We supply robot arms to builders of laser cells, who hang them from a gantry to trim pressed car panels.
We need a six-axis laser cutting arm with a hollow wrist, made to work upside down and delivered with its cutting head.

1. It bolts to the gantry with four M16 on a 298 mm square. That face is 1,998 mm above the level of the cut.
2. Reach is 1,811 mm from the first axis to the wrist centre. Payload is 20 kg at the flange, with its centre of mass up to 100 mm in front of the flange and 80 mm off the last axis.
3. The first axis turns at least 300°, the shoulder 230° and the elbow 250°. With the process hose fitted, the wrist axes turn ±180°, ±120° and ±240°.
4. The first three axes reach 150°/s. Each wrist axis reaches 300°/s, also when all move together.
5. The nozzle returns to a point within 0.1 mm.
6. The 1.5 kW fibre laser head must follow the panel's height by ±10 mm without moving the arm.
7. The process hose is 45 mm across and its free length weighs 3 to 5 kg. It must stay clear of panel and arm.
8. Some builders lead lines inside: the bare wrist needs a clear way of 40 mm through forearm and flange.
9. The air carries metal dust and spatter. No gear may run dry upside down, and no lubricant may reach the panels.
10. If control fails, shoulder and elbow must be stopped mechanically from full speed with full load. All axes hold when power is lost.
11. The servo cabinet stands apart and its cables unplug at the arm. Each harness can be changed alone, and each axis set back to zero on site.
12. The complete arm weighs at most 300 kg.
13. We expect to sell 400 a year.

# The design

**What hanging and reaching ask of the joints**

1. **Link lengths.** The shoulder sits 150 mm out from J1 and 525 mm below the gantry. The lower arm is 790 mm, the elbow offset 250 mm and the forearm 835 mm. Reach is 150 + 790 + √(250² + 835²) = 1,811.6 mm. With the beam upright, the wrist centre is 456 mm above the cut and 1,017 mm below the shoulder. That still allows √(1,662² − 1,017²) + 150 = 1,464 mm from J1.

2. **Load cases.** Stretched level, the payload puts 20 × 9.81 × 1.86 = 365 N m on J2. The links add about 725 N m, taking 89 kg at a mean of 0.83 m (an estimate). J3 sees 210 N m from payload and about 185 N m from links. At the wrist the payload sits √(200² + 80²) = 215 mm from J5, which gives 42 N m. J1's motor lifts no weight, it only accelerates the arm.

**Drives that leave the middle free**

3. **Main axes.** One arc minute at the shoulder is 0.48 mm at the wrist, so plain gear trains with play lose. J1 to J3 use bought cycloidal reducers whose own main bearings carry the links.
   - J1: a motor on the axis would block the harness. It stands 122 mm off centre and drives a hollow reducer through 26 and 96 teeth, 132:1 in all. A tube of 60 mm bore passes through.
   - J2: 2.5 kW, 161:1, rated 1,225 N m against about 1,090.
   - J3: 1 kW, 161:1, rated 545 N m against about 395.

4. **Wrist drives.** Motors at the elbow with nested tubes would fill the hollow forearm. The J5 and J6 motors lie in the forearm's side instead. J4, J5 and J6 share one scheme: a 400 W motor, a 30:32 spur pair and a hypoid set. Ratios are 64, 64 and 48. J4 and J5 give 62 N m. J4 needs 42; J5 also takes the push of J6's bevel pair, up to 20 × 9.81 × 0.28 = 55. J6 gives 44 N m against 20 × 9.81 × 0.08 = 16.

5. **One-sided wrist.** A fork would need a second arm and bearing beside the lines. Here the nose holds the wrist from one side, so a straight way runs through the 50 mm guide pipe, past the nose and into the flange's 45 mm bush. The nose's edge lies 19 mm from the axis, so what passes straight can be 19 + 22.5 = 41.5 mm across. A bevel pair turns the flange. Shims set its play to 0.03 mm, and the nozzle lies only 14 mm off J6, so that play hardly moves it.

**Structure**

6. **Castings.** At 400 a year, sand castings with cores give closed, light sections without a permanent mould.
   - The base is cast iron. J2's peak of 3,060 N m loads one foot bolt most when it acts across the diagonal, with 3,060 / 0.421 = 7.3 kN. A full blow on J2's stop is worse: 95 kN × 0.138 m = 13.1 kN m, or 31 kN. The hanging weight adds 0.7 kN, and the sum is about a third of the 91 kN proof load of an M16 in class 8.8. J1's main bearing takes the same moment, which must be checked against its maker's limit before release.
   - The turret is ductile iron, because J2's stop is cast on it and takes blows.
   - Lower arm, elbow, forearm, nose and wrist are A356, as their weight loads J2.
   - The faces that locate links and drives carry machining stock and are milled.

7. **Covers.** The motor hood and elbow cap are moulded ABS, 3.5 and 3 mm thick. They follow the motors closely and carry no load.

**Stopping a runaway arm**

8. Polyurethane pads on two lugs of the lower arm meet a stop 2° past each end of J2 and J3. J2's pads are 30 mm thick and J3's 24 mm. By estimate they squeeze by 17 and 13 mm, with 95 and 43 kN. J3's stop is a 42CrMo4 peg with a 32 mm shank. The pad's middle is 23 mm above its seat: 43,000 × 23 / 3,217 mm³ = 310 MPa, against a yield of 750 when quenched and tempered. The same forces press on the main bearings of J2 and J3, whose makers' limits must be checked too. Pads are renewed after such a blow.

**Keeping grease in, upside down**

9. Oil would collect away from some gears. Each gear room is packed with grease through an inlet until it leaves an outlet beyond the gears. Lip seals run on steel tracks or a wear sleeve, and O-rings or sealant close the flat joints. The motors have shaft seals, so that grease stays out of their brakes.

**Hose, harness and cutting head**

10. **Process hose.** Clipped along the arm, a 45 mm hose would have to bend through the whole swing of shoulder and elbow. It hangs instead from a spring balancer on a boom that turns with the turret. On the turret's own flat the boom would lie 176 to 221 mm to the side, inside the lower arm's 150 to 246. A 120 mm outrigger moves it out, and the arm's duct screws pass it by 19 mm.

11. **Harnesses.** There are three: base, arm and wrist. They meet in keyed sockets on the turret's post and behind the elbow's rear plate. The base harness twists ±170° over 590 mm, or 290° a metre, in cable made for 360. The arm harness runs under a steel duct. The wrist harness lies round the guide pipe in a PTFE liner. Power and encoder cables plug into two unlike sockets on the base.

12. **Head.** A bought servo slide of ±15 mm follows the panel. Dowels at each joint of the tool bring the nozzle back after a change.

**Making**

- Sand cast and milled: base, turret, lower arm, elbow, forearm, its cover and nose, wrist housing.
- Laser cut, and bent where needed: duct, guard, panel, rear plate, cable bracket and post.
- Turned: spindle, hub, flange, seal carriers, pipe. Gears are hobbed or milled, then case-hardened.
- Milled from 6061: motor plates, gear cover, outrigger, tool column.
- Bought: motors, reducers, bearings, hypoid sets, seals, balancer, slide, head.

**Assembly and service**

1. Fit cable tube and connector panel to the base, then J1 reducer, centre wheel, turret, motor and cable post.
2. Bolt pads and both reducers to the lower arm and hang it on the turret. Add the J2 motor, elbow and J3 motor.
3. Build J4: bearing, forearm, spindle, ring gear, pinion, motor. Lay the wrist harness before the guide pipe goes in.
4. Build and shim the wrist on the bench with its motors, then dowel and bolt it to the forearm.
5. Plug the harnesses together, grease, close the covers and run in.
6. Set zero with an 8 mm pin at J1, a 6 mm key at J2 and J3, and notches at J4 to J6.
7. Hang the arm, then add outrigger, boom, balancer and tool.

**Check against the brief**

1. Mounting: met, four 18 mm holes on a 298 mm square.
2. Reach: met, 1,811 mm. Payload: met on rated torque but for J5, with J2 at about 89% using estimated link masses. J5 isn't shown: it stands at 89% before the wrist's own weight, which must be added.
3. Range: first three axes met, with 340°, 260° and 280°. The bare wrist has ±200°, ±180° and ±450°. With head and hose fitted, J5 misses +120° when J6 is at 0: the fibre's plug lies 230 × sin 120° − 283 × cos 60° = 58 mm from the forearm's axis, inside its 72 mm side. The column must hold the head further out. The rest is to be tested.
4. Speed: met. The first three reach 195, 175 and 180°/s, with at most 180 / 6 × 161 = 4,830 rpm. Turning J5 also turns J6, so together they need 600 / 6 × 48 = 4,800 rpm of the 5,000 allowed. J6's 550°/s holds only while J5 is slow.
5. Repeatability: to be tested, once the play of all axes is added up. J1's spur pair alone gives 0.16 / 96 / 35.75 × 1,811 = 0.08 mm.
6. Height following: met, ±15 mm.
7. Hose: the balancer carries 3 to 5 kg, and the boom clears the duct screws by 19 mm. The elbow's soft harness loop passes the boom by only about 9 mm. That loop beside boom and balancer, and the hose's path, are to be tested.
8. Clear way: met narrowly, 41.5 mm through the bare wrist when it is straight, slightly off centre. The cutting tool's column closes it, so its own lines run outside.
9. Dust, leakage, spatter on the ABS covers, and whether grease reaches every gear: to be tested.
10. Stops: to be tested; the pad figures are estimates. Holding: met. J2's brake holds 12 × 161 = 1,930 N m against 1,090, J3's 5 × 161 = 805 against 395, J4's and J5's 1.5 × 64 = 96 against 42 and 55, and J6's, the weakest, 1.5 × 48 = 72 against 16.
11. Unplugging, harness change and zeroing: met, as 18 mm plugs pass the elbow's 30 mm ways, though J6's notches are read with the tool adapter off.
12. Mass: met, 268 kg by estimate.
13. Volume: the processes suit 400 a year; not costed.

J1's hard stop is missed. If control fails, the arm could swing past its range into someone and tear its harness, so before release every arm needs an end stop that leaves J1 at least 300°. A post and a dog in the threads that base and turret have for them won't do. With the arm stretched, payload and links come to 20 × 2.01² + 89 × 0.98² = 166 kg m², which carries 960 J at 195°/s. Over the 17 mm that J2's pad gives, that is 56 kN on average, or 970 MPa of shear in the post's M10 thread. What has to be worked out is a stouter stop on both castings, pads that fit in the 60° left over, and the load on the base and on J1's main bearing. The model doesn't have this stop.

Weak spot I accept: the flange has its own pattern, eight M4 on a 56 mm circle, so standard tools need an adapter.

design.py (build123d, millimetres) builds the pieces and their assembly, and ends with product, the parts list, where each made piece names the folder of its shop programs. Its other words: bodies: what moves as one, the first standing still; joins: how the copies of a body hold; joints: a tree, each at 0 in the pose drawn; stops: copies that meet at the end of a range; couples: gears, screws, belts and cables; cables: drawn only; order: each copy with the way it comes from, and how far; show: about six seconds of the product at work; stands: false if it is held, hung or bolted down; mounted: what a wall, door or bench holds; slack: loose by nature, but captive; yearly: how many are made in a year; spec: the ratings, loads, sizes and flows of such a product; drives: what moves each axis; tools: tool points with their payload; tolerances: datums, sizes and fits that matter, by piece. Part 1 of 5:

FILE: design.py
"""Inverted six-axis laser cutting arm: 1811 mm reach, 20 kg payload, hollow wrist.

Each link has its own frame, with the arm stood upright: X forward, Y to its left, Z away from the
mounting face. Castings are built in the frame of their link, round pieces along their own Z.
"""

import math
from functools import cache
from typing import NamedTuple

from build123d import *


# ---------------------------------------------------------------- axes
CEILING = 1998  # mounting face above the level of the cut
SHOULDER_OUT, SHOULDER_UP = 150, 525
LOWER_ARM, ELBOW_UP, FOREARM, WRIST = 790, 250, 835, 100
POSE = {"J1": 54, "J2": 4, "J3": -6, "J4": 0, "J5": -103, "J6": -8}
TRAVEL = {"J1": (-170, 170), "J2": (-100, 160), "J3": (-85, 195), "J4": (-200, 200), "J5": (-180, 180), "J6": (-450, 450)}
OVERRUN = 2  # degrees from the end of a range to its buffer
MASTER = {"J1": 0, "J2": 50, "J3": -45}  # where the gauge of each main axis goes in
SPEED = {"J1": 195, "J2": 175, "J3": 180, "J4": 360, "J5": 360, "J6": 550}

BASE = Location(Plane((0, 0, CEILING), x_dir=(0, -1, 0), z_dir=(0, 0, -1)))
TURRET = BASE * Rot(0, 0, POSE["J1"])
ARM = TURRET * Pos(SHOULDER_OUT, 0, SHOULDER_UP) * Rot(0, POSE["J2"], 0)
ELBOW = ARM * Pos(0, 0, LOWER_ARM) * Rot(0, -POSE["J3"], 0)
FORE = ELBOW * Pos(0, 0, ELBOW_UP) * Rot(POSE["J4"], 0, 0)
HAND = FORE * Pos(FOREARM, 0, 0) * Rot(0, POSE["J5"], 0)
FLANGE = HAND * Pos(WRIST, 0, 0) * Rot(POSE["J6"], 0, 0)

# ---------------------------------------------------------------- shop standards
DRAFT = math.tan(math.radians(1.3))
PITCH = {3: 0.5, 4: 0.7, 5: 0.8, 6: 1.0, 8: 1.25, 10: 1.5, 12: 1.75}
CLEAR = {3: 3.4, 4: 4.5, 5: 5.5, 6: 6.6, 8: 9, 10: 11, 12: 13.5}
SINK = {3: 6.5, 4: 8, 5: 10, 6: 11, 8: 15, 10: 18, 12: 20}
CAP = {3: (5.5, 2.5), 4: (7, 3), 5: (8.5, 4), 6: (10, 5), 8: (13, 6), 10: (16, 8), 12: (18, 10)}  # ISO 4762 head and key; class 12.9 throughout
POINT, JIG_POINT = math.tan(math.radians(20)), math.tan(math.radians(31))  # 140 and 118 degree drills
LEAD, LONG_LEAD = 0.5, 1  # lead-in chamfers; the long one for seals, sleeves and seats that are entered blind
HARD_PIN, TIGHT = 8, 0.04  # pins from this size are hardened; their holes and the seats of drawn cups are reamed so much under size
SHIM = 0.5  # the middle of a set of shims in steps of 0.02, from which the fitter takes the one that sets a mesh
WAYS = {"+X": (1, 0, 0), "-X": (-1, 0, 0), "+Y": (0, 1, 0), "-Y": (0, -1, 0), "+Z": (0, 0, 1), "-Z": (0, 0, -1)}


def facing(way, x=0, y=0, z=0):
    """The plane through a point that looks that way; its first axis is X, or Y where it looks along X."""
    return Plane((x, y, z), x_dir=(0, 1, 0) if way[1] == "X" else (1, 0, 0), z_dir=WAYS[way])


SIDE = Plane.XZ  # sketches in x and z; heights run along -Y
END = Plane.YZ  # sketches in y and z; heights run along +X


def polar(r, angle):
    return r * math.cos(math.radians(angle)), r * math.sin(math.radians(angle))


def circle_of(count, diameter, start=0):
    return tuple(polar(diameter / 2, start + 360 * k / count) for k in range(count))


def corners_of(w, h, r=None, x=0, y=0):
    return tuple((x + i * w / 2, y + j * h / 2) + (() if r is None else (r,)) for i, j in ((1, 1), (-1, 1), (-1, -1), (1, -1)))


def mirrored(half):
    """An outline from its half on the positive side of the first axis."""
    return (*half, *((u, -v, *r) for u, v, *r in reversed(half) if v))


def rounded_path(corners, inset=0.0):
    """Corners (u, v, radius) as (start, middle, end) of each corner's arc, counter-clockwise, moved in by inset."""
    points = [Vector(c[0], c[1]) for c in corners]
    if sum(a.cross(b).Z for a, b in zip(points, points[1:] + points[:1])) < 0:
        return rounded_path(corners[::-1], inset)
    path = []
    for k, corner in enumerate(corners):
        into, out = (points[k] - points[k - 1]).normalized(), (points[(k + 1) % len(points)] - points[k]).normalized()
        turn = math.atan2(into.cross(out).Z, into.dot(out))
        inward = (Vector(-into.Y, into.X) + Vector(-out.Y, out.X)).normalized()
        at = points[k] + inward * (inset / math.cos(turn / 2))
        r = max(corner[2] - math.copysign(1, turn) * inset, 0.5) if len(corner) > 2 and corner[2] else 0
        reach = r * abs(math.tan(turn / 2))
        path.append((at - into * reach, at + inward * math.copysign(r / math.cos(turn / 2) - r, turn), at + out * reach))
    return path


def outline(corners, inset=0.0):
    path = rounded_path(corners, inset)
    edges = []
    for (a, m, b), (c, _, _) in zip(path, path[1:] + path[:1]):
        edges += [Edge.make_three_point_arc(a, m, b)] if (a - b).length > 1e-6 else []
        edges += [Edge.make_line(b, c)] if (b - c).length > 1e-6 else []
    return Face(Wire(edges))


def prism(corners, start, end, plane=Plane.XY, inset=0.0, mode=Mode.ADD):
    return extrude(plane.offset(start) * outline(corners, inset), end - start, dir=plane.z_dir, mode=mode)


def turned(profile, plane=Plane.XY, mode=Mode.ADD):
    """Revolves a profile of (diameter, height, radius) about the plane's normal."""
    section = Plane(plane.origin, x_dir=plane.x_dir, z_dir=-plane.y_dir) * outline([(d / 2, *rest) for d, *rest in profile])
    return revolve(section, Axis(plane.origin, plane.z_dir), mode=mode)


def tube(outside, inside, start, end, plane=Plane.XY, mode=Mode.ADD):
    return turned([(inside, start), (outside, start), (outside, end), (inside, end)], plane, mode)


def drafted(corners, start, end, plane=Plane.XY, parting=0.0, edge=0.0, inset=0.0, draft=DRAFT):
    """A prism that narrows away from the parting, with its end edges rounded."""
    levels = [start, parting, end] if start < parting < end else [start, end]
    solid = Solid.make_loft([plane.offset(h) * outline(corners, inset + draft * abs(h - parting)).outer_wire() for h in levels], ruled=True)
    rims = [e for e in solid.edges() for h in (start, end) if h != parting and all(abs(plane.to_local_coords(e @ t).Z - h) < 1e-4 for t in (0, 0.5, 1))]
    return solid.fillet(edge, rims) if edge else solid


def faceted(facets, edge, inset=0.0):
    """A convex body behind facets (point, outward normal), with every edge rounded."""
    solid = Solid.make_box(3000, 3000, 3000, Plane((-1500, -1500, -1500)))
    for point, normal in facets:
        normal = Vector(normal).normalized()
        solid = solid.split(Plane(Vector(point) - normal * max(edge, inset), z_dir=normal), Keep.BOTTOM)
    return solid.offset_3d(None, edge - inset, kind=Kind.ARC) if edge > inset else solid


def facet(a, b, c, inside):
    """The facet through three points that looks away from a point inside."""
    normal = (Vector(b) - Vector(a)).cross(Vector(c) - Vector(a))
    return a, normal if normal.dot(Vector(a) - Vector(inside)) > 0 else -normal


class Holes(NamedTuple):
    """Like holes that run into a piece from a plane, against its normal."""
    plane: Plane
    spots: tuple
    d: float
    depth: float
    kind: str = "drill"  # or flat, ream, tap
    through: bool = False
    sink: tuple = ()  # diameter and depth of a counterbore; a depth of 0 is a countersink
    pitch: float = 0
    point: float = POINT

    @property
    def core(self):
        """Diameter and full depth of the drilled hole."""
        if self.kind == "tap":
            return round((self.d - self.pitch) * 20) / 20, self.depth + (0 if self.through else 3 * self.pitch)
        return (round((self.d - 0.2) * 20) / 20, self.depth + (0 if self.through else 2)) if self.kind == "ream" else (self.d, self.depth)

    def profile(self):
        core, deep = self.core
        mouth = [(self.d, 0)]
        if self.sink:
            wide, low = self.sink
            mouth = [(wide, 0), (wide, -low), (self.d, -low)] if low else [(wide, 0), (self.d, (self.d - wide) / 2)]
        step = [(core, -self.depth), (core, -deep)] if deep > self.depth else []
        return [(0, 0), *mouth, (self.d, -self.depth), *step, (0, -deep - (0 if self.through or self.kind == "flat" else core / 2 * self.point))]

    def reversed(self):
        """The same through holes, as met from their other end."""
        far = self.plane.offset(-self.depth)
        return self._replace(plane=Plane(far.origin, x_dir=far.x_dir, z_dir=-far.z_dir), spots=tuple((u, -v) for u, v in self.spots), sink=())

    def threads(self):
        ends = lambda u, v, h: [round(c, 3) for c in self.plane.from_local_coords((u, v, h))]
        return [{"male": False, "d": self.d, "pitch": self.pitch, "from": ends(u, v, 0), "to": ends(u, v, -self.depth)} for u, v in self.spots]


def drill(*groups):
    for holes in groups:
        cutter = turned(holes.profile(), mode=Mode.PRIVATE)
        add([holes.plane.location * Pos(u, v) * cutter for u, v in holes.spots], mode=Mode.SUBTRACT)


class Screws(NamedTuple):
    """A set of screws. The face is that of the tapped piece and looks at the heads, which seat grip above it."""
    face: Plane
    spots: tuple
    size: int
    length: float
    grip: float
    standard: str = "ISO4762"

    def tapped(self, through=0):
        pitch = PITCH[self.size]
        return Holes(self.face, self.spots, self.size, through or math.ceil(self.length - self.grip + 2 * pitch), "tap", bool(through), pitch=pitch)

    def passing(self, top=None, bottom=0):
        """The clearance holes in a piece that lies between these heights over the face, sunk down to the heads."""
        top = self.grip if top is None else top
        sink = (2.24 * self.size + 0.2, 0) if self.standard == "ISO10642" and top == self.grip else (SINK[self.size], top - self.grip) if top > self.grip else ()
        return Holes(self.face.offset(top), self.spots, CLEAR[self.size], top - bottom, through=True, sink=sink)

    def fitted(self, frame):
        seat = self.face.offset(self.grip - (0.1 if self.standard == "ISO10642" else 0)).location
        return [frame * seat * Pos(u, v) * make_screw(self.standard, self.size, self.length) for u, v in self.spots]

    @property
    def name(self):
        return f"{self.standard} M{self.size}x{self.length}"


class Dowels(NamedTuple):
    """Pins between two pieces that meet at a face: pressed below it, by half their length unless sunk says more or less, and a slip fit above."""
    face: Plane
    spots: tuple
    size: int
    length: float
    sunk: float = 0

    @property
    def deep(self):
        return self.sunk or self.length / 2

    def below(self, through=0):
        return Holes(self.face, self.spots, self.size - (TIGHT if self.size >= HARD_PIN else 0), through or self.deep + 1, "ream", bool(through))

    def above(self, start=0, through=0):
        """The holes in a piece that begins that high over the face."""
        mouth = Holes(self.face.offset(start), self.spots, self.size + 0.02, 0, "ream", bool(through)).reversed()
        return mouth._replace(depth=through or self.length - self.deep - start + 1)

    def fitted(self, frame):
        return [frame * self.face.location * Pos(u, v, -self.deep) * make_dowel(self.size, self.length) for u, v in self.spots]


MARK_DEEP, GAUGE_WIDE, GAUGE_DEEP = 0.8, 6, 6


class Mark(NamedTuple):
    """A mastering notch or slot along a radius of a face. The two notches of a wrist axis line up at its zero."""
    face: Plane
    angle: float
    inner: float
    outer: float


def engrave(*marks):
    for face, angle, inner, outer in marks:
        place = face.location * Rot(0, 0, angle)
        prism(((0, -MARK_DEEP), (MARK_DEEP, 0), (-MARK_DEEP, 0)), inner, outer, Plane(place * END.location), mode=Mode.SUBTRACT)


def slot_of(mark):
    """The plane and the outline of a mastering slot."""
    return Plane(mark.face.location * Rot(0, 0, mark.angle)), corners_of(mark.outer - mark.inner, GAUGE_WIDE, 2.5, (mark.outer + mark.inner) / 2)


def gauge_slot(mark):
    """The two slots of J2 or J3 face each other at its mastering angle, and a 6 mm key slides into both from outside."""
    plane, corners = slot_of(mark)
    prism(corners, -GAUGE_DEEP, 0, plane, mode=Mode.SUBTRACT)


def bore(d, depth, plane, start=0, lead=LEAD):
    """A round seat under a plane, with a lead-in at its mouth."""
    turned([(0, -start), (d + 2 * lead, -start), (d, -start - lead), (d, -depth), (0, -depth)], plane, Mode.SUBTRACT)


def skim(plane, corners=corners_of(1600, 1600), high=60):
    """Takes the machining stock off, down to a plane."""
    prism(corners, 0, high, plane, mode=Mode.SUBTRACT)


def hexagon(flats):
    return circle_of(6, flats / math.cos(math.radians(30)))


def octagon(flats, r=0):
    return tuple((*p, r) for p in circle_of(8, flats / math.cos(math.radians(22.5)), 22.5))


def slot(length, width, x=0, y=0):
    return corners_of(length, width, min(length, width) / 2, x, y)


def pin_seats(dowels, through=0):
    """Holes for all pins but the last, and its slot as plane, outline and depth. The slot points at the first pin, or at the pilot if it is alone, so that their distance needn't match."""
    holes, (u, v), (u0, v0) = dowels.above(through=through), dowels.spots[-1], ((0, 0), *dowels.spots)[-2]
    mouth = Plane(dowels.face.location * Pos(u, v) * Rot(0, 0, math.degrees(math.atan2(v - v0, u - u0))) * Rot(180, 0, 0))
    return holes._replace(spots=holes.spots[:-1]), (mouth, slot(holes.d + 1, holes.d), holes.depth)


def hole_and_slot(dowels, through=0):
    holes, (mouth, corners, depth) = pin_seats(dowels, through)
    if holes.spots:
        drill(holes)
    prism(corners, -depth, 0, mouth, mode=Mode.SUBTRACT)


def involute(angle):
    return math.tan(angle) - angle


def half_tooth(r, module, teeth, backlash):
    """Half the angle that a 20 degree involute tooth takes up at a radius."""
    pitch, press = module * teeth / 2, math.radians(20)
    return (math.pi * module - 2 * backlash) / (4 * pitch) + involute(press) - involute(math.acos(min(pitch * math.cos(press) / r, 1)))


class Gear(NamedTuple):
    module: float
    teeth: int
    backlash: float = 0.06

    @property
    def radius(self):
        return self.module * self.teeth / 2

    @property
    def tip(self):
        return 2 * (self.radius + self.module)

    def gaps(self):
        """What the hob takes from a blank; a tooth lies on +X."""
        root, base, top = self.radius - 1.25 * self.module, self.radius * math.cos(math.radians(20)), self.tip / 2 + 0.2
        radii = [max(root, base), (max(root, base) + top) / 2, top]
        side = lambda r, way: polar(r, way * (180 / self.teeth - math.degrees(half_tooth(r, *self))))
        edges = [Edge.make_three_point_arc(*(side(r, way) for r in radii)) for way in (1, -1)] + [Edge.make_line(side(top, 1), side(top, -1)), Edge.make_line(side(root, 1), side(root, -1))]
        edges += [Edge.make_line(side(root, way), side(base, way)) for way in (1, -1) if base > root]
        gap = Face(Wire(edges))
        return [gap.rotate(Axis.Z, (k + 0.5) * 360 / self.teeth) for k in range(self.teeth)]


def hob(gear, start, end):
    add([Solid.extrude(Pos(0, 0, start) * gap, (0, 0, end - start)) for gap in gear.gaps()], mode=Mode.SUBTRACT)


KEYS = {9: (3, 1.8, 1.4), 12: (4, 2.5, 1.8), 14: (5, 3, 2.3), 22: (6, 3.5, 2.8)}  # DIN 6885 by shaft: width, depth in shaft and hub


def keyway(shaft, start, end):
    wide, _, deep = KEYS[shaft]
    prism(corners_of(shaft / 2 + deep, wide, x=(shaft / 2 + deep) / 2), start, end, mode=Mode.SUBTRACT)


def key_place(shaft, middle):
    """The floor of a keyseat on the +X side of a shaft along Z."""
    return Plane((shaft / 2 - KEYS[shaft][1], 0, middle), x_dir=(0, 0, 1), z_dir=(1, 0, 0))


def keyseat(shaft, middle, length):
    prism(slot(length, KEYS[shaft][0]), 0, 8, key_place(shaft, middle), mode=Mode.SUBTRACT)


# ---------------------------------------------------------------- standard parts
@cache
def make_screw(standard, d, length):
    head, key = CAP[d]
    tip = min(0.12 * d, 0.6)
    shank = [(0, -length), (d - 2 * tip, -length), (d, tip - length)]
    top, key, crown = {"ISO4762": (d, key, [(d, 0), (head, 0), (head, 0.9 * d), (0.9 * head, d)]),
                       "ISO7380": (0.55 * d, 0.6 * d, [(d, 0), (1.9 * d, 0), (1.9 * d, 0.08 * d), (1.5 * d, 0.4 * d, 0.6 * d), (0.8 * d, 0.55 * d)]),
                       "ISO10642": (0, 0.6 * d, [(d, -0.62 * d), (2.24 * d, 0)])}[standard]
    with BuildPart() as part:
        turned([*shank, *crown, (0, top)])
        prism(hexagon(key), top - 0.4 * d, top, mode=Mode.SUBTRACT)
    return part.part


@cache
def make_dowel(d, length):
    with BuildPart() as part:
        turned([(0, 0), (0.8 * d, 0), (d, 0.1 * d), (d, length - 0.1 * d), (0.8 * d, length), (0, length)])
    return part.part


@cache
def make_ring(outside, inside, high):
    """A washer, spacer or bush."""
    with BuildPart() as part:
        tube(outside, inside, 0, high)
    return part.part


@cache
def make_key(shaft, length):
    with BuildPart() as part:
        prism(slot(length, KEYS[shaft][0]), 0, KEYS[shaft][0])
    return part.part


CORD = 2  # O-rings lie in grooves 2.7 wide and 1.55 deep
GROOVE_WIDE, GROOVE_DEEP = 2.7, 1.55


@cache
def make_o_ring(inside):
    with BuildPart() as part:
        Torus((inside + CORD) / 2, CORD / 2)
    return part.part


def groove(inside, plane):
    tube(inside + CORD + GROOVE_WIDE, inside + CORD - GROOVE_WIDE, -GROOVE_DEEP, 0, plane, Mode.SUBTRACT)


def in_groove(inside, plane):
    return plane.offset(-GROOVE_DEEP / 2).location * make_o_ring(inside)


class Gland(NamedTuple):
    """The groove of an O-ring round a spigot that goes into a bore."""
    bore: float
    start: float

    @property
    def cut(self):
        """Diameter of its root, and where it begins and ends."""
        return self.bore - 2 * GROOVE_DEEP, self.start, self.start + GROOVE_WIDE

    @property
    def ring(self):
        return self.bore - GROOVE_DEEP - CORD

    def filled(self, plane):
        return plane.offset(self.start + GROOVE_WIDE / 2).location * make_o_ring(self.ring)


@cache
def make_seal(shaft, outside, wide):
    """Rotary shaft seal, with its open side toward +Z and a rubber rim that is 0.2 tight."""
    wall, outside = min((outside - shaft) / 5, 3), outside + 0.2
    with BuildPart() as part:
        turned([(shaft + 2, 0), (outside, 0), (outside, wide), (outside - wall, wide), (outside - wall, 1.5), (shaft + 1.5 * wall, 1.5), (shaft + 1.5 * wall, wide - 1), (shaft, wide - 1), (shaft, wide - 2.5)])
    return part.part


BALL_BORE, BALL_SEAT, BALL_WIDE = 25, 42, 9  # 7905, angular contact, in an opposed pair


def make_ball_ring(outer):
    """The balls are drawn as one with the inner ring"""
    split_at = BALL_SEAT - 6
    return make_ring(BALL_SEAT, split_at + 0.05, BALL_WIDE) if outer else make_ring(split_at, BALL_BORE, BALL_WIDE)


TAPER_BORE, TAPER_SEAT, TAPER_WIDE, CONE_WIDE, CUP_WIDE, CUP_RACE = 15, 35, 11.75, 11, 10, (27, 31.7)  # 30202
NEEDLE_BORE, NEEDLE_SEAT, NEEDLE_WIDE = 18, 24, 12  # HK1812


@cache
def make_taper_ring(outer):
    """The cup has its back on z = 0. The rollers are drawn as one with the cone"""
    small, large = CUP_RACE
    race = lambda z: (small + (large - small) * z / CUP_WIDE - 0.04, z)
    with BuildPart() as part:
        if outer:
            turned([(small, 0), (TAPER_SEAT, 0, 0.6), (TAPER_SEAT, CUP_WIDE), (large, CUP_WIDE)])
        else:
            front = TAPER_WIDE - CONE_WIDE
            turned([(TAPER_BORE, front), (22, front), (22, 1.5), race(1.5), race(CUP_WIDE - 0.5), (26, CUP_WIDE - 0.5), (26, TAPER_WIDE), (TAPER_BORE, TAPER_WIDE)])
    return part.part


@cache
def make_needle_bearing():
    """The needles are drawn as one with the cup"""
    lip = NEEDLE_BORE + 0.8
    with BuildPart() as part:
        turned([(lip, 0), (NEEDLE_SEAT, 0, 0.8), (NEEDLE_SEAT, NEEDLE_WIDE, 0.8), (lip, NEEDLE_WIDE), (NEEDLE_BORE + 0.02, NEEDLE_WIDE - 1), (NEEDLE_BORE + 0.02, 1)])
    return part.part


NUT_HIGH, NUT_ACROSS = 6, {12: 22, 20: 32}  # shaft nuts with a pitch of 1, by thread


@cache
def make_lock_nut(thread):
    across = NUT_ACROSS[thread]
    with BuildPart() as part:
        turned([(thread, 0), (across - 4, 0), (across, 2), (across, NUT_HIGH), (thread, NUT_HIGH)])
        for x, y in circle_of(4, across):
            prism(corners_of(4, 4, x=x, y=y), 0, NUT_HIGH, mode=Mode.SUBTRACT)
    return part.part


class Shim(NamedTuple):
    """A shim ring that screws pass through."""
    outside: float
    inside: float
    spots: tuple
    hole: float


def make_shim(shim):
    with BuildPart() as part:
        tube(shim.outside, shim.inside, 0, SHIM)
        drill(Holes(Plane.XY.offset(SHIM), shim.spots, shim.hole, SHIM, through=True))
    return part.part


class Roller(NamedTuple):
    """A crossed roller bearing with screw holes in both rings."""
    bore: float
    outside: float
    wide: float
    count: int
    inner_circle: float
    outer_circle: float
    inner_hole: float
    inner_sink: tuple = ()

    @property
    def seat(self):
        """The outer ring is bolted, and slides into its bore."""
        return self.outside + 0.08


ROLLER_SINK = (9.5, 5.4)  # for M5 heads
J4_BEARING = Roller(80, 165, 22, 10, 97, 148, CLEAR[5], ROLLER_SINK)  # RU124G
WRIST_BEARING = Roller(55, 120, 15, 8, 65, 105, 4.3)  # RU85; M4 screws pass through the M5 threads of its inner ring, which are drawn at their core


def roller_spots(size, outer):
    return circle_of(size.count, size.outer_circle if outer else size.inner_circle, 180 / size.count)


@cache
def make_roller_ring(size, outer):
    race, mid = (size.inner_circle + size.outer_circle) / 2 + (0.06 if outer else 0), size.wide / 2
    rollers = [(race, mid - size.wide / 4), (race + size.wide / 2, mid), (race, mid + size.wide / 4)]
    far = size.outside if outer else size.bore
    with BuildPart() as part:
        turned([(far, 0), (race, 0), *rollers, (race, size.wide), (far, size.wide)])
        drill(Holes(Plane.XY.offset(size.wide), roller_spots(size, outer), CLEAR[5] if outer else size.inner_hole, size.wide, through=True, sink=ROLLER_SINK if outer else size.inner_sink))
    return part.part


PLUG_D, PLUG_PITCH = 10, 1.0  # DIN 908 M10x1


@cache
def make_plug():
    with BuildPart() as part:
        turned([(0, -8), (PLUG_D - 1, -8), (PLUG_D, -7.5), (PLUG_D, 0), (14, 0), (14, 3), (0, 3)])
        prism(hexagon(5), -2, 3, mode=Mode.SUBTRACT)
    return part.part


@cache
def make_taper_plug():
    """DIN 906 M10x1; it seals in its thread, so it needs no seat on a cast face."""
    with BuildPart() as part:
        turned([(0, -8), (PLUG_D - 1, -8), (PLUG_D, -7.5), (PLUG_D, 0), (0, 0)])
        prism(hexagon(5), -4, 0, mode=Mode.SUBTRACT)
    return part.part


def ports(plane, spots, depth, through=False):
    return Holes(plane, spots, PLUG_D, depth, "tap", through, pitch=PLUG_PITCH)


def plugged(frame, holes):
    return [frame * holes.plane.location * Pos(u, v, -holes.sink[1] if holes.sink else 0) * make_plug() for u, v in holes.spots]


# ---------------------------------------------------------------- connectors between the harnesses
# A block of four unlike keyed sockets lies on z = 0, with its leads and its ear toward -Y. Each takes the latching plug of one lead.
BLOCK, BLOCK_EAR, LEAD_PLUG, PLUG_SUNK = (32, 30, 26), (12, 3), (14, 26, 10), 12  # wide, long, high
BLOCK_WAYS = tuple((x, z) for x in (-7.5, 7.5) for z in (20, 9))
BLOCK_SCREWS = Screws(Plane.XY, corners_of(10, BLOCK_EAR[0])[2:], 3, 8, BLOCK_EAR[1])
PLUG_END = BLOCK[1] - PLUG_SUNK + LEAD_PLUG[1]


def block_screws(place):
    return BLOCK_SCREWS._replace(face=Plane(place))


def plug_places(block):
    return [block * Pos(x, BLOCK[1] - PLUG_SUNK, z) for x, z in BLOCK_WAYS]


@cache
def make_lead_plug():
    """Contacts and latch aren't drawn"""
    wide, long, high = LEAD_PLUG
    with BuildPart() as part:
        prism(((-wide / 2, -high / 2), (wide / 2, -high / 2), (wide / 2, high / 2 - 2), (wide / 2 - 2, high / 2), (-wide / 2, high / 2)), -long, 0, SIDE)
    return part.part


@cache
def make_socket_block():
    (wide, long, high), (ear, thick) = BLOCK, BLOCK_EAR
    with BuildPart() as part:
        prism(corners_of(wide, long, 1, y=long / 2), 0, high)
        prism(corners_of(wide - 8, ear + 4, 2, y=2 - ear / 2), 0, thick)
        add([place * make_lead_plug() for place in plug_places(Location())], mode=Mode.SUBTRACT)
        drill(BLOCK_SCREWS.passing())
    return part.part


# ---------------------------------------------------------------- servo motors: flange on z = 0, shaft toward +Z
class Motor(NamedTuple):
    square: float
    pilot: float
    circle: float
    screw: int
    flange: float
    body: float
    encoder: float
    shaft: int
    shoulder: float
    tip: float
    key: float
    end_screw: int

    @property
    def spots(self):
        return circle_of(4, self.circle, 45)

    @property
    def key_middle(self):
        return (self.shoulder + self.tip) / 2

    @property
    def ring(self):
        return self.pilot + 3

    @property
    def socket(self):
        """Where the plug for power and brake sits on the back."""
        return 0, 0.36 * self.square, -self.body - self.encoder / 2

    def screws(self, place, length):
        """Into the face that the flange lies on."""
        return Screws(Plane(place * Rot(180, 0, 0)), self.spots, self.screw, length, self.flange)

    def end_hole(self):
        return Holes(Plane.XY.offset(self.tip), ((0, 0),), self.end_screw, 2.5 * self.end_screw + 1, "tap", pitch=PITCH[self.end_screw])


BIG_MOTOR = Motor(130, 110, 145, 8, 14, 172, 32, 22, 8, 40, 25, 8)
MID_MOTOR = Motor(90, 80, 100, 6, 10, 138, 28, 14, 6, 32, 20, 6)
SMALL_MOTOR = Motor(60, 50, 70, 5, 8, 108, 22, 9, 9, 26.5, 14, 3)
PILOT_HIGH = 3


def motor_rooms(m):
    """Stator, rotor and journal outside diameters; where the stator and the brake begin and end."""
    return round(0.88 * m.square), round(0.52 * m.square), m.shaft + 6, (-round(0.7 * m.body), -m.flange - 4), (8 - m.body, -round(0.76 * m.body))


@cache
def make_motor_case(m):
    stator, _, journal, iron, brake = motor_rooms(m)
    with BuildPart() as part:
        prism(corners_of(m.square, m.square, m.square / 10), -m.flange, 0)
        prism(octagon(m.square * 0.97, 2), -m.body, -m.flange)
        turned([(0, 0), (m.pilot - 0.02, 0), (m.pilot - 0.02, PILOT_HIGH - LEAD), (m.pilot - 1, PILOT_HIGH), (0, PILOT_HIGH)])
        prism(corners_of(0.3 * m.square, 0.16 * m.square, 1, y=m.socket[1]), m.socket[2], -m.body)
        tube(stator, 0, brake[0], iron[1], mode=Mode.SUBTRACT)
        tube(journal + 0.04, 0, -m.body, PILOT_HIGH, mode=Mode.SUBTRACT)
        groove(m.ring, Plane.XY)
        drill(Holes(Plane.XY, m.spots, CLEAR[m.screw], m.flange, through=True))
    return part.part


@cache
def make_motor_stator(m):
    stator, rotor, _, iron, _ = motor_rooms(m)
    with BuildPart() as part:
        tube(stator, rotor + 1, *iron)
    return part.part


@cache
def make_motor_brake(m):
    stator, _, journal, _, brake = motor_rooms(m)
    with BuildPart() as part:
        turned([(journal + 2, brake[0]), (stator, brake[0]), (stator, brake[1] - 7), (stator - 10, brake[1] - 7), (stator - 10, brake[1] - 3), (stator, brake[1] - 3), (stator, brake[1]), (journal + 2, brake[1])])
    return part.part


@cache
def make_motor_encoder(m):
    d = round(0.52 * m.square)
    with BuildPart() as part:
        turned([(0, -m.body - m.encoder), (d - 2, -m.body - m.encoder, 4), (d, -m.body), (d - 8, -m.body), (d - 8, -m.body - 10), (0, -m.body - 10)])
    return part.part


@cache
def make_motor_rotor(m):
    _, rotor, journal, iron, _ = motor_rooms(m)
    with BuildPart() as part:
        turned([(0, -m.body - 3), (0.34 * m.square, -m.body - 3), (0.34 * m.square, -m.body - 0.05), (journal, -m.body - 0.05), (journal, iron[0] + 4), (rotor, iron[0] + 4), (rotor, iron[1] - 0.05),
                (journal, iron[1] - 0.05), (journal, m.shoulder), (m.shaft, m.shoulder), (m.shaft, m.tip - LEAD), (m.shaft - 2 * LEAD, m.tip), (0, m.tip)])
        keyseat(m.shaft, m.key_middle, m.key)
        drill(m.end_hole())
    return part.part


def motor_key(m):
    return key_place(m.shaft, m.key_middle).location * make_key(m.shaft, m.key)


# ---------------------------------------------------------------- cycloidal reducers: the case's seat on z = 0, output toward +Z
# Their discs and cranks stand still with the output, and the teeth of planets and input gear are left off
class Reducer(NamedTuple):
    outside: float
    long: float  # of the case
    face: float  # of the output
    spigot: float
    case_circle: float
    case_screw: int
    case_angles: tuple
    output: float
    output_circle: float
    output_screw: int
    pilot: float
    pins: int
    hollow: float = 0
    inner_circle: float = 0  # of a second row of output screws
    vents: tuple = ()  # grease ways through the output

    @property
    def case_spots(self):
        return tuple(polar(self.case_circle / 2, a) for a in self.case_angles)

    @property
    def rows(self):
        """Circle and angles of the output screws in one post of the carrier."""
        return ((self.output_circle, (-30, -10, 10, 30)), (self.inner_circle, (-20, 20))) if self.inner_circle else ((self.output_circle, (-22, 0, 22)),)

    @property
    def output_spots(self):
        return tuple(polar(circle / 2, 120 * k + 60 + a) for k in range(3) for circle, angles in self.rows for a in angles)

    @property
    def crank_spots(self):
        return circle_of(3, self.output_circle)

    @property
    def discs(self):
        """Where the room of the two lobed discs begins and ends."""
        return self.output_screw + 2, round(0.72 * self.long)

    @property
    def case_ring(self):
        return self.spigot + 3

    @property
    def output_ring(self):
        return self.output - 9

    def case_holes(self):
        return Holes(facing("-Z"), tuple((u, -v) for u, v in self.case_spots), self.case_screw, 2.5 * self.case_screw, "tap", pitch=PITCH[self.case_screw])

    def case_screws(self, place, length, grip):
        return Screws(Plane(place * Rot(180, 0, 0)), self.case_holes().spots, self.case_screw, length, grip)

    def output_screws(self, place, length):
        return Screws(Plane(place * Pos(0, 0, self.face) * Rot(180, 0, 0)), tuple((u, -v) for u, v in self.output_spots), self.output_screw, length, self.face - CARRIER_BACK - self.output_screw)

    def output_dowels(self, place, length):
        return Dowels(self.output_screws(place, 0).face, (polar(self.inner_circle / 2 - 3, 120),), self.output_screw, length)


SPIGOT_HIGH, CARRIER_BACK, OUTPUT_PILOT, PLANET = 8, -6, 4, (-15, -7)
J1_REDUCER = Reducer(280, 93, 105, 226, 256, 10, (*range(62, 203, 20), 275, 297.5, 320), 206, 162, 12, 120, 52, 70, vents=circle_of(3, 176, -21))
J2_REDUCER = Reducer(226, 53, 55, 182, 206, 8, tuple(range(135, 406, 30)), 162, 122, 10, 60, 40, inner_circle=90, vents=((44, 0), (-44, 0)))
J3_REDUCER = Reducer(183, 43, 45, 146, 166, 6, tuple(range(15, 360, 30)), 130, 96, 8, 46, 40, inner_circle=70, vents=((0, 0),))
OUTPUT_PIN, GREASE_WAY = {10: 24, 8: 20}, 6  # length of the output's dowel, by its size


@cache
def make_reducer_case(r):
    low, high = r.discs
    with BuildPart() as part:
        turned([(r.output + 0.04, -SPIGOT_HIGH), (r.spigot - 1, -SPIGOT_HIGH), (r.spigot - 0.08, LEAD - SPIGOT_HIGH), (r.spigot - 0.08, 0), (r.outside, 0, 1), (r.outside, r.long, 2), (r.output + 0.04, r.long)])
        pin = tube(5, 0, low + 0.05, high - 0.05, mode=Mode.PRIVATE)
        add([Pos(*p) * pin for p in circle_of(r.pins, r.output + 1)])  # ring pins
        groove(r.case_ring, facing("-Z"))
        drill(r.case_holes())
    return part.part


def pillar(r, grow=0.0):
    """The post of the carrier that a third of the output screws pass through."""
    half = r.output_screw * 0.85 + grow
    with BuildSketch() as sketch:
        for circle, angles in r.rows:
            SlotArc(Edge.make_three_point_arc(*(polar(circle / 2, 60 + a) for a in (angles[0], 0, angles[-1]))), 2 * half)
    return sketch.sketch


def crank_d(r):
    return round(r.outside / 11)


@cache
def make_reducer_output(r):
    low, high = r.discs
    inside = INPUT_SLEEVE + 0.04 if r.hollow else crank_d(r) + 0.04
    with BuildPart() as part:
        tube(r.output, inside, CARRIER_BACK, low)
        turned([(r.hollow, high), (r.output, high), (r.output, r.face - LEAD), (r.output - 1, r.face), (r.pilot - 0.02, r.face), (r.pilot - 0.02, r.face + OUTPUT_PILOT - LEAD), (r.pilot - 1, r.face + OUTPUT_PILOT), (r.hollow, r.face + OUTPUT_PILOT)])
        for k in range(3):
            extrude(Pos(0, 0, low) * Rot(0, 0, 120 * k) * pillar(r), high - low, dir=(0, 0, 1))
        groove(r.output_ring, Plane.XY.offset(r.face))
        drill(r.output_screws(Location(), 0).passing(r.face - CARRIER_BACK)._replace(sink=(CAP[r.output_screw][0] + 1, r.output_screw)), Holes(facing("-Z", z=CARRIER_BACK), r.crank_spots, crank_d(r), high + 8 - CARRIER_BACK, "flat"))
        if r.inner_circle:
            hole_and_slot(r.output_dowels(Location(), OUTPUT_PIN[r.output_screw]))
        drill(Holes(Plane.XY.offset(r.face + OUTPUT_PILOT), r.vents, GREASE_WAY, r.face + OUTPUT_PILOT - CARRIER_BACK, through=True))
    return part.part


@cache
def make_reducer_disc(r):
    low, high = r.discs
    lobes, tip = r.pins - 1, r.output / 2 - 2.2
    step = 180 / lobes
    rim = Wire([Edge.make_three_point_arc(polar(tip - 1.2, (k - 0.5) * step), polar(tip - 2.4 * (k % 2), k * step), polar(tip - 1.2, (k + 0.5) * step)) for k in range(2 * lobes)])
    with BuildPart() as part:
        extrude(Face(rim), (high - low) / 2 - 1, dir=(0, 0, 1))
        for k in range(3):
            extrude(Rot(0, 0, 120 * k) * pillar(r, 1.5), r.long, dir=(0, 0, 1), mode=Mode.SUBTRACT)
        drill(Holes(Plane.XY.offset(r.long), r.crank_spots, crank_d(r) + 6, r.long, through=True))
        tube((INPUT_SLEEVE if r.hollow else crank_d(r)) + 12, 0, 0, r.long, mode=Mode.SUBTRACT)
        if r.hollow:
            drill(Holes(Plane.XY.offset(r.long), r.vents, 2 * GREASE_WAY, r.long, through=True))
    return part.part


@cache
def make_reducer_crank(r):
    low, high = r.discs
    d, planet = crank_d(r), r.output_circle - (INPUT_FLANGE if r.hollow else INPUT_HUB) - 1
    planet = min(planet, r.output - r.output_circle - 2)
    with BuildPart() as part:
        turned([(0, PLANET[0]), (planet, PLANET[0]), (planet, PLANET[1]), (d, PLANET[1]), (d, low), (d + 6, low), (d + 6, high), (d, high), (d, high + 8), (0, high + 8)])
    return part.part


INPUT_HUB, INPUT_SLEEVE, INPUT_FLANGE, INPUT_TOP = 36, 88, 108, -18


@cache
def make_reducer_input(r, m, flange):
    """The reducer's input gear, bored for a motor whose flange lies that far behind the case's seat."""
    d, low = crank_d(r), r.discs[0]
    with BuildPart() as part:
        turned([(0, m.shoulder - flange), (INPUT_HUB, m.shoulder - flange), (INPUT_HUB, CARRIER_BACK - 0.05), (d, CARRIER_BACK - 0.05), (d, low + 0.05), (d + 8, low + 0.05), (d + 8, low + 4), (0, low + 4)])
        bore(m.shaft + 0.02, m.tip - m.shoulder + 1, facing("-Z", z=m.shoulder - flange))
        keyway(m.shaft, m.shoulder - flange, m.tip + 1 - flange)
    return part.part


CENTRE_SCREWS = Screws(facing("-Z", z=INPUT_TOP), circle_of(6, 96), 5, 20, 12)
CENTRE_TAPS = CENTRE_SCREWS.tapped()


@cache
def make_reducer_sleeve(r):
    """The hollow input gear of the J1 reducer."""
    low = r.discs[0]
    with BuildPart() as part:
        turned([(r.hollow + 4, INPUT_TOP - 4), (84, INPUT_TOP - 4), (84, INPUT_TOP), (INPUT_FLANGE, INPUT_TOP), (INPUT_FLANGE, CARRIER_BACK - 0.05), (INPUT_SLEEVE, CARRIER_BACK - 0.05),
                (INPUT_SLEEVE, low + 0.05), (INPUT_SLEEVE + 8, low + 0.05), (INPUT_SLEEVE + 8, low + 6), (r.hollow + 4, low + 6)])
        drill(CENTRE_TAPS._replace(kind="flat"))
    return part.part


# ---------------------------------------------------------------- bent sheet
class Fold(NamedTuple):
    """A strip whose underside follows a path in a plane, with the metal on its left, between two heights."""
    plane: Plane
    path: tuple
    thick: float
    start: float
    end: float

    def legs(self):
        points = [Vector(*p) for p in self.path]
        return [(a, (b - a).normalized(), (b - a).length) for a, b in zip(points, points[1:])]

    def turns(self):
        return [math.atan2(a[1].cross(b[1]).Z, a[1].dot(b[1])) for a, b in zip(self.legs(), self.legs()[1:])]

    def section(self):
        left = [Vector(-way.Y, way.X) for _, way, _ in self.legs()]
        turns, t = [0, *self.turns(), 0], self.thick
        shifts = [(a + b).normalized() * (t / math.cos(turn / 2)) for a, b, turn in zip(left[:1] + left, left + left[-1:], turns)]
        under = [(*p, turn and (2 * t if turn > 0 else t)) for p, turn in zip(self.path, turns)]
        over = [(p[0] + s.X, p[1] + s.Y, turn and (t if turn > 0 else 2 * t)) for p, s, turn in zip(self.path, shifts, turns)]
        return (*under, *over[::-1])


def folded(fold):
    prism(fold.section(), fold.start, fold.end, fold.plane)


def face_of(point, normal):
    return Plane(point, z_dir=normal)


ONE = ((0, 0),)


# ================================================================ base
FOOT, FOOT_HIGH, FOOT_HOLES, BASE_HIGH, BASE_WALL, BASE_DECK = 343, 22, 298, 200, 11, 174
BASE_CONE = ((338, FOOT_HIGH - 4), (302, 100), (284, 165), (280, BASE_HIGH))  # diameter, height
BASE_FLAT, RIB_D, RIB_FROM = 147, 24, 118
BOX_REAR, BOX_WIDE, BOX_HIGH, WINDOW = -232, 200, 160, (156, 112, 6, 0, 84)  # connector box behind the base
STOCK = 3  # on machined faces of castings
TUBE_D, TUBE_BORE, TUBE_FLANGE, TUBE_SEAT, TUBE_TOP = J1_REDUCER.hollow, 60, 100, BASE_HIGH - OUTPUT_PILOT - 7, 366

DISC_FROM = BASE_HIGH + J1_REDUCER.face
J1_AT = Location(facing("-Z", z=DISC_FROM))
BASE_TOP, BASE_BACK = Plane.XY.offset(BASE_HIGH), facing("-X", BOX_REAR)
J1_OUTPUT_SCREWS = J1_REDUCER.output_screws(J1_AT, 120)
FOOT_BOLTS = Holes(Plane.XY.offset(FOOT_HIGH + 8), corners_of(FOOT_HOLES, FOOT_HOLES), 18, FOOT_HIGH + 8, through=True, sink=(34, 10))  # for M16
FOOT_JACKS = Holes(Plane.XY.offset(FOOT_HIGH + 6), (*corners_of(314, 224), *corners_of(224, 314)), 8, FOOT_HIGH + 12, "tap", True, pitch=PITCH[8])  # to level the foot
TUBE_SCREWS = Screws(Plane.XY.offset(TUBE_SEAT), circle_of(4, 86, 45), 4, 12, 6, "ISO10642")
BLANK_SCREW = Screws(BASE_TOP, ((BASE_FLAT + 2, 0),), 10, 20, 0)  # closes the thread that takes the post of the optional J1 stop
# J1 is mastered by a pin, 8 x 200, that goes through the turret's disc and past the reducer's case into an ear of the base
J1_GAUGE_R, J1_GAUGE_ANGLE, J1_GAUGE_D = 152, 225, 8.02
BASE_GAUGE = Holes(BASE_TOP, (polar(J1_GAUGE_R, J1_GAUGE_ANGLE + MASTER["J1"]),), J1_GAUGE_D, 12, "ream")
GAUGE_EAR = 26
# J1's grease leaves beyond the discs, through the reducer's output and the base's deck, which is the highest place when the arm hangs
J1_VENT = Vector(J1_REDUCER.vents[2][0], -J1_REDUCER.vents[2][1])
J1_OUTLET = ports(face_of(J1_VENT.normalized() * (BASE_CONE[-1][0] / 2 + 2) + (0, 0, (BASE_DECK + BASE_HIGH) / 2), J1_VENT), ONE, 13)._replace(point=JIG_POINT)
J1_WAYS = (Holes(BASE_TOP, ((J1_VENT.X, J1_VENT.Y),), GREASE_WAY, 16), Holes(J1_OUTLET.plane, ONE, GREASE_WAY, 57, point=JIG_POINT))
PANEL = (190, 144, 6, 0, -WINDOW[4])  # the back's second axis points down
PANEL_THICK = 4
PANEL_SCREWS = Screws(BASE_BACK, (*corners_of(172, 126, y=PANEL[4]), (0, PANEL[4] + 63), (0, PANEL[4] - 63)), 5, 12, PANEL_THICK)
PANEL_FACE = BASE_BACK.offset(PANEL_THICK)
POWER_AT, SOCKET_CUT, SOCKET_HOLES, SOCKET_DEEP = (52, PANEL[4]), (35, 86), (32, 103), 16  # size 16 B bulkhead housing
SOCKET_SCREWS = Screws(PANEL_FACE, corners_of(*SOCKET_HOLES, None, *POWER_AT), 4, 8, 4)
SIGNAL_AT, SIGNAL_CUT, SIGNAL_FLANGE, SIGNAL_HOLES = (2, PANEL[4] + 42), 20, 28, 22.6  # round M23 flange socket, which no power plug fits
SIGNAL_SCREWS = Screws(PANEL_FACE, corners_of(SIGNAL_HOLES, SIGNAL_HOLES, None, *SIGNAL_AT), 3, 6, 2.5)
EARTH_AT, EARTH_WASHER, EARTH_RING = (-28, 131), (8, 4.3, 1.2), (8.5, 4.3, 0.8)
EARTH_SCREW = Screws(facing("+X", BOX_REAR, *EARTH_AT), ((0, 0),), 4, 6, EARTH_WASHER[2] + EARTH_RING[2])
BASE_EARTH = EARTH_SCREW._replace(face=Plane((-55, 25, BASE_DECK), x_dir=(-1, 0, 0), z_dir=(0, 0, -1)), length=10)
BATTERY_AT, BATTERY_BOX = (-46, PANEL[4]), (62, 66, 20)
BATTERY_SCREWS = Screws(PANEL_FACE, ((BATTERY_AT[0], BATTERY_AT[1] + 40), (BATTERY_AT[0], BATTERY_AT[1] - 40)), 4, 8, 4)
BATTERY_LEAD = Holes(PANEL_FACE, ((BATTERY_AT[0], BATTERY_AT[1] + 22),), 6, PANEL_THICK, through=True)
BOARD, BOARD_THICK, BOARD_HOLES, POST_HIGH = (56, 72), 1.6, (46, 62), 10  # encoder battery board
PANEL_INSIDE = facing("+X", BOX_REAR, BATTERY_AT[0], WINDOW[4])
POSTS = Holes(PANEL_INSIDE, corners_of(*BOARD_HOLES), 3, PANEL_THICK, "tap", True, pitch=PITCH[3])
BOARD_AT = PANEL_INSIDE.offset(POST_HIGH)
BOARD_SCREWS = Screws(BOARD_AT, POSTS.spots, 3, 6, BOARD_THICK)
# The base harness is tied to a bracket on the panel, bends up into the cable tube, and is tied again at the top of a post on the turret.
# It is laid untwisted at J1 = 0 and is free for 590 mm between the ties: 290 degrees a metre at the ends of the travel, in cable made for 360.
# The outer leads draw the 2 mm that they then need from the bend
BUNDLE, BUNDLE_LOW, BUNDLE_BEND, ANCHOR_THICK, ANCHOR_HALF, TIE_WIDE, TIE_THICK, BASE_TIE = 18.5, 60, 100, 3, 12, 4.8, 1.3, 100
ANCHOR = Fold(SIDE, ((BUNDLE, BASE_TIE + 12), (BUNDLE, 0), (50, 0)), ANCHOR_THICK, -ANCHOR_HALF, ANCHOR_HALF)
ANCHOR_SCREWS = Screws(Plane.XY, corners_of(0, 11, x=41)[1:3], 4, 8, ANCHOR_THICK)
BASE_ANCHOR_AT = Location(Plane((BOX_REAR, 0, BUNDLE_LOW), x_dir=(0, 0, 1), z_dir=(1, 0, 0)))


def base_cone(inset, start, end):
    (d0, z0), middle, upper, (d1, z1) = BASE_CONE
    flat = BASE_FLAT - inset
    with BuildPart() as part:
        turned([(0, start), (d0 - 2 * inset, start), (d0 - 2 * inset, z0), (middle[0] - 2 * inset, middle[1], 200), *([(upper[0], upper[1], 200)] if not inset else []), (d1 - 2 * inset, end), (0, end)])
        prism(((flat, 0), (flat - 200 * DRAFT, 200), (250, 200), (250, -200), (flat - 200 * DRAFT, -200)), start, end, mode=Mode.SUBTRACT)
    return part.part


def roofed(plane, rise, across=(0, 1, 0), span=260):
    """Leaves stock on a face, with draft to both sides of the parting."""
    along = Vector(across).cross(plane.z_dir)
    cut = Plane(plane.origin, x_dir=across, z_dir=along)
    prism(((0, rise), (span, rise - span * DRAFT), (span, 80), (-span, 80), (-span, rise - span * DRAFT)), -400, 400, cut, mode=Mode.SUBTRACT)


@cache
def base_pattern():
    with BuildPart() as part:
        add(base_cone(0, 0, BASE_HIGH + 10))
        turned([(0, RIB_FROM), (RIB_D, RIB_FROM + 18, 14), (RIB_D, BASE_HIGH + 10), (0, BASE_HIGH + 10)], facing("+Z", BASE_FLAT))
        add(drafted(corners_of(FOOT + 4, FOOT_HIGH + 10.5, 4, y=FOOT_HIGH / 2 - 0.25), -FOOT / 2, FOOT / 2, SIDE, edge=0))
        add(drafted(((BOX_REAR - 5, -4.5, 4), (0, -4.5, 4), (0, BOX_HIGH + 2, 4), (BOX_REAR - 5, BOX_HIGH + 2, 8)), -BOX_WIDE / 2, BOX_WIDE / 2, SIDE, edge=1.5))
        x, y = BASE_GAUGE.spots[0]
        add(drafted(corners_of(GAUGE_EAR + 6, 50, 8, x, BASE_HIGH), 0, GAUGE_EAR / 2 - y, SIDE, edge=4))
        roofed(BASE_TOP, 5.5)
    return part.part


@cache
def base_room():
    with BuildPart() as part:
        add(base_cone(BASE_WALL, FOOT_HIGH - 8, BASE_DECK))
        tube(270, 0, -12, FOOT_HIGH)
        prism(corners_of(BOX_WIDE - 2 * BASE_WALL, BOX_HIGH - 30, 10, y=WINDOW[4] - 2), BOX_REAR + 16, -60, END)
        prism(corners_of(*WINDOW), BOX_REAR - 10, BOX_REAR + 16, END)
        tube(TUBE_D - 8, 0, BASE_DECK, BASE_HIGH + 10)
    return part.part


def make_base():
    with BuildPart() as part:
        add(base_pattern())
        add(base_room(), mode=Mode.SUBTRACT)
        for plane in (facing("-Z"), BASE_TOP, BASE_BACK):
            skim(plane)
        bore(J1_REDUCER.pilot, OUTPUT_PILOT + 1, BASE_TOP)
        tube(TUBE_FLANGE + 1, 0, TUBE_SEAT, BASE_HIGH, mode=Mode.SUBTRACT)
        bore(TUBE_D, TUBE_SEAT - BASE_DECK + 1, TUBE_SCREWS.face)
        drill(FOOT_BOLTS, J1_OUTPUT_SCREWS.tapped(BASE_HIGH - BASE_DECK), TUBE_SCREWS.tapped(), BLANK_SCREW.tapped(), PANEL_SCREWS.tapped(), FOOT_JACKS)
        drill(BASE_GAUGE, J1_OUTLET, *J1_WAYS, BASE_EARTH.tapped())
    return part.part


@cache
def make_cable_bracket():
    with BuildPart() as part:
        folded(ANCHOR)
        drill(ANCHOR_SCREWS.passing())
    return part.part


@cache
def make_cable_tie():
    back = BUNDLE + ANCHOR_THICK
    loop = mirrored(((back, ANCHOR_HALF, 0), (BUNDLE, ANCHOR_HALF + 0.8, 0), (3, BUNDLE, 16), (-BUNDLE, BUNDLE, 16)))
    with BuildPart() as part:
        prism(loop, 0, TIE_WIDE, inset=-TIE_THICK)
        prism(corners_of(5, 8, 1, back + 2.5), -1, TIE_WIDE + 1)
        prism(loop, -2, TIE_WIDE + 2, mode=Mode.SUBTRACT)
    return part.part


TUBE_PROFILE = ((TUBE_D - 1.04, -8), (TUBE_D - 0.04, -7.5), (TUBE_D - 0.04, 0), (TUBE_FLANGE, 0), (TUBE_FLANGE, TUBE_SCREWS.grip), (TUBE_D - 0.04, TUBE_SCREWS.grip),
                (TUBE_D - 0.04, TUBE_TOP - TUBE_SEAT - 4), (TUBE_D - 3, TUBE_TOP - TUBE_SEAT))

TUBE_INSIDE = ((TUBE_BORE + 3, -8), (TUBE_BORE, -6.5), (TUBE_BORE, TUBE_TOP - TUBE_SEAT - 1.5), (TUBE_BORE + 3, TUBE_TOP - TUBE_SEAT))
TUBE_HOLES, TUBE_GLAND = TUBE_SCREWS._replace(face=Plane.XY).passing(), Gland(TUBE_D, -5.5)


def lathe(outside, inside=()):
    """A turned piece from its outside and its bore, both listed upward."""
    turned([*outside, *(inside[::-1] or ((0, outside[-1][1]), (0, outside[0][1])))])


def make_cable_tube():
    with BuildPart() as part:
        lathe(TUBE_PROFILE, TUBE_INSIDE)
        tube(TUBE_D, *TUBE_GLAND.cut, mode=Mode.SUBTRACT)
        drill(TUBE_HOLES)
    return part.part


POWER_CUT, SIGNAL_HOLE = corners_of(*SOCKET_CUT, 2, *POWER_AT), Holes(PANEL_FACE, (SIGNAL_AT,), SIGNAL_CUT, PANEL_THICK, through=True)
PANEL_TAPS = (*(screws.tapped(PANEL_THICK) for screws in (SOCKET_SCREWS, SIGNAL_SCREWS, BATTERY_SCREWS, EARTH_SCREW, ANCHOR_SCREWS._replace(face=Plane(BASE_ANCHOR_AT)))), POSTS)


def make_connector_panel():
    with BuildPart() as part:
        prism(corners_of(*PANEL), 0, PANEL_THICK, BASE_BACK)
        prism(POWER_CUT, 0, PANEL_THICK, BASE_BACK, mode=Mode.SUBTRACT)
        drill(PANEL_SCREWS.passing(), BATTERY_LEAD, SIGNAL_HOLE, *PANEL_TAPS)
    return part.part


def make_socket():
    wide, long = SOCKET_CUT
    with BuildPart() as part:
        prism(corners_of(wide + 8, SOCKET_HOLES[1] + 10, 4), 0, 4)
        prism(corners_of(wide + 6, long + 5, 5), 4, 26)
        prism(corners_of(wide - 1, long - 1, 2), -SOCKET_DEEP, 0)
        prism(corners_of(wide, long - 1, 2), 12, 26, mode=Mode.SUBTRACT)
        prism(corners_of(3, 4, x=wide / 2 - 1.5, y=20), 12, 26)  # key
        for x, y in corners_of(wide + 13, long - 24):
            prism(corners_of(7, 22, 1, x, y), 8, 32)  # cheeks of the two locking levers
        drill(Holes(Plane.XY.offset(4), corners_of(*SOCKET_HOLES), CLEAR[4], 4, through=True))
    return part.part


def make_signal_socket():
    thick = SIGNAL_SCREWS.grip
    with BuildPart() as part:
        prism(corners_of(SIGNAL_FLANGE, SIGNAL_FLANGE, 3), 0, thick)
        turned([(0, -SOCKET_DEEP), (SIGNAL_CUT - 0.4, -SOCKET_DEEP), (SIGNAL_CUT - 0.4, 0), (21, 0), (21, 10), (23, 10), (23, 20), (19, 20), (19, 10), (0, 10)])
        prism(corners_of(2, 2, x=9), 10, 20)  # key
        drill(Holes(Plane.XY.offset(thick), corners_of(SIGNAL_HOLES, SIGNAL_HOLES), 3.2, thick, through=True))
    return part.part


EARTH_BARREL = (4, 7, 15)  # diameter, and its ends from the screw


def make_earth_terminal():
    outside, inside, thick = EARTH_RING
    d, start, end = EARTH_BARREL
    with BuildPart() as part:
        tube(outside, inside, 0, thick)
        prism(((3, -1), (start + 2, -1), (start + 2, 1), (3, 1)), 0, thick)
        tube(d, 0, start, end, facing("+X", z=d / 2 + 0.1))
    return part.part


CELL_D, CELL_LONG, CELL_PITCH = 14.3, 50.3, 14.6
BOX_LID_SCREWS = Screws(Plane.XY.offset(BATTERY_BOX[2] - 2), ((0, 29), (0, -29)), 3, 8, 2)


def make_battery_box():
    wide, long, high = BATTERY_BOX
    with BuildPart() as part:
        prism(corners_of(wide, long, 2), 0, high - 2)
        prism(corners_of(16, 92, 4), 0, 4)
        prism(corners_of(4 * CELL_PITCH, CELL_LONG), 3.5, high, mode=Mode.SUBTRACT)
        drill(Holes(Plane.XY.offset(4), ((0, 40), (0, -40)), CLEAR[4], 4, through=True), BOX_LID_SCREWS.tapped(), BATTERY_LEAD._replace(plane=Plane.XY.offset(4), spots=((0, 22),), depth=4))
    return part.part


def make_battery_lid():
    wide, long, high = BATTERY_BOX
    with BuildPart() as part:
        prism(corners_of(wide, long, 2), high - 2, high)
        drill(BOX_LID_SCREWS.passing())
    return part.part


@cache
def make_cell():
    with BuildPart() as part:
        lathe(((CELL_D, 0), (CELL_D, CELL_LONG - 1.2), (5.1, CELL_LONG - 1.2), (5.1, CELL_LONG)))
    return part.part


@cache
def make_post():
    with BuildPart() as part:
        prism(hexagon(5.5), 0, POST_HIGH)
        tube(3, 0, -PANEL_THICK, 0)
        tube(3, 0, POST_HIGH - 7, POST_HIGH, mode=Mode.SUBTRACT)
    return part.part


def make_grommet():
    with BuildPart() as part:
        lathe(((BATTERY_LEAD.d + 0.2, -PANEL_THICK), (BATTERY_LEAD.d + 0.2, 0), (9, 0), (9, 1.5)), ((3.2, -PANEL_THICK), (3.2, 1.5)))
    return part.part


def make_battery_board():
    with BuildPart() as part:
        prism(corners_of(*BOARD), 0, BOARD_THICK)
        drill(Holes(Plane.XY.offset(BOARD_THICK), POSTS.spots, 3.2, BOARD_THICK, through=True))
    return part.part


# ================================================================ turret
DISC_D, DISC_TO, DISC_STEP, BOOM_FLAT = 380, 372, (-60, 353), -176
TURRET_SEAT, TURRET_RIGHT, TURRET_LEFT, TURRET_FRONT, TURRET_TOP = -52, -44, 35, 268, 624
TURRET_SIDE = ((TURRET_FRONT, TURRET_TOP, 22), (28, TURRET_TOP, 70), (28, 420, 16), (62, 400, 16), (62, DISC_FROM + 4, 6), (180, DISC_FROM + 4, 30), (250, 350, 20), (TURRET_FRONT, 420, 60))
TURRET_BAY = ((TURRET_FRONT - 8, TURRET_TOP - 10, 14), (80, TURRET_TOP - 10, 6), (80, TURRET_TOP + 20, 6), (-20, TURRET_TOP + 20, 6), (-20, 384, 5), (TURRET_FRONT - 22, 384, 14), (TURRET_FRONT - 8, 440, 60))
# The gusset sweeps from the shoulder's cheek out to the disc's rim, hollowed for the swing of the lower arm. Each row is its outline at one y.
GUSSET = ((-36, ((266, 440, 5), (249, 351, 20), (179, 310, 30), (110, 310, 5), (110, 380, 5), (215, 380, 60))),
          (-52, ((254, 398, 6), (242, 348, 20), (177, 310, 30), (110, 310, 5), (110, 364, 5), (200, 364, 70))),
          (-75, ((220, 366, 8), (211, 331, 16), (172, 310, 24), (110, 310, 5), (110, 356, 5), (178, 356, 60))),
          (-100, ((184, 346, 8), (178, 319, 12), (160, 310, 14), (110, 310, 5), (110, 344, 5), (150, 344, 50))),
          (-128, ((140, 329, 5), (137, 315, 6), (128, 310, 6), (100, 310, 5), (100, 328, 5), (120, 328, 40))))
TAIL_SIDE = corners_of(90, 60, 6, -163, 339)
HOOD_LEFT, HOOD_REAR, HOOD_LOW, HOOD_HUMP, HOOD_WALL, HOOD_EDGE, HOOD_LEAN = 244, -174, 352, 660, 3.5, 16, 0.03
HOOD_BOSSES = ((corners_of(30, 24, 4, 150, TURRET_TOP - 6), 58), (corners_of(34, 26, 4, 254, 390), 108), (corners_of(26, 34, 4, HOOD_REAR + 7, 386), 132))  # outline, reach

CENTRE_WHEEL, J1_PINION = Gear(2, 96, 0.08), Gear(2, 26, 0.08)
J1_STAGE, J2_RATIO, J3_RATIO = 35.75, 161, 161
J1_MOTOR_ANGLE, J1_CENTRES = 118, CENTRE_WHEEL.radius + J1_PINION.radius
WHEEL_WIDE, GEAR_ROOM_D, GEAR_ROOM_TO, PINION_FLOOR, PINION_ROOM_D = 18, 206, 346, 317, 64
J1_SEAL, HARNESS_HOLE = (TUBE_D, 90, 10), 76
J1_MOTOR_AT = Rot(0, 0, J1_MOTOR_ANGLE) * Location(facing("-Z", J1_CENTRES, 0, DISC_TO))
J2_AT = Location(facing("-Y", SHOULDER_OUT, TURRET_SEAT, SHOULDER_UP))
J2_MOTOR_AT = J2_AT * Pos(0, 0, TURRET_SEAT)
TURRET_UNDER, MOTOR_PAD_D, J2_MOTOR_PAD = Plane(J1_AT), 176, corners_of(178, 140, 14)
DISC_HOLLOW, DISC_SECTORS = (290, DISC_D - 22, 360), ((-12, 96), (140, 197))  # two hollows under the disc
J1_CASE_SCREWS = J1_REDUCER.case_screws(J1_AT, 50, 32)
J2_CASE_SCREWS = J2_REDUCER.case_screws(J2_AT, 60, 44)
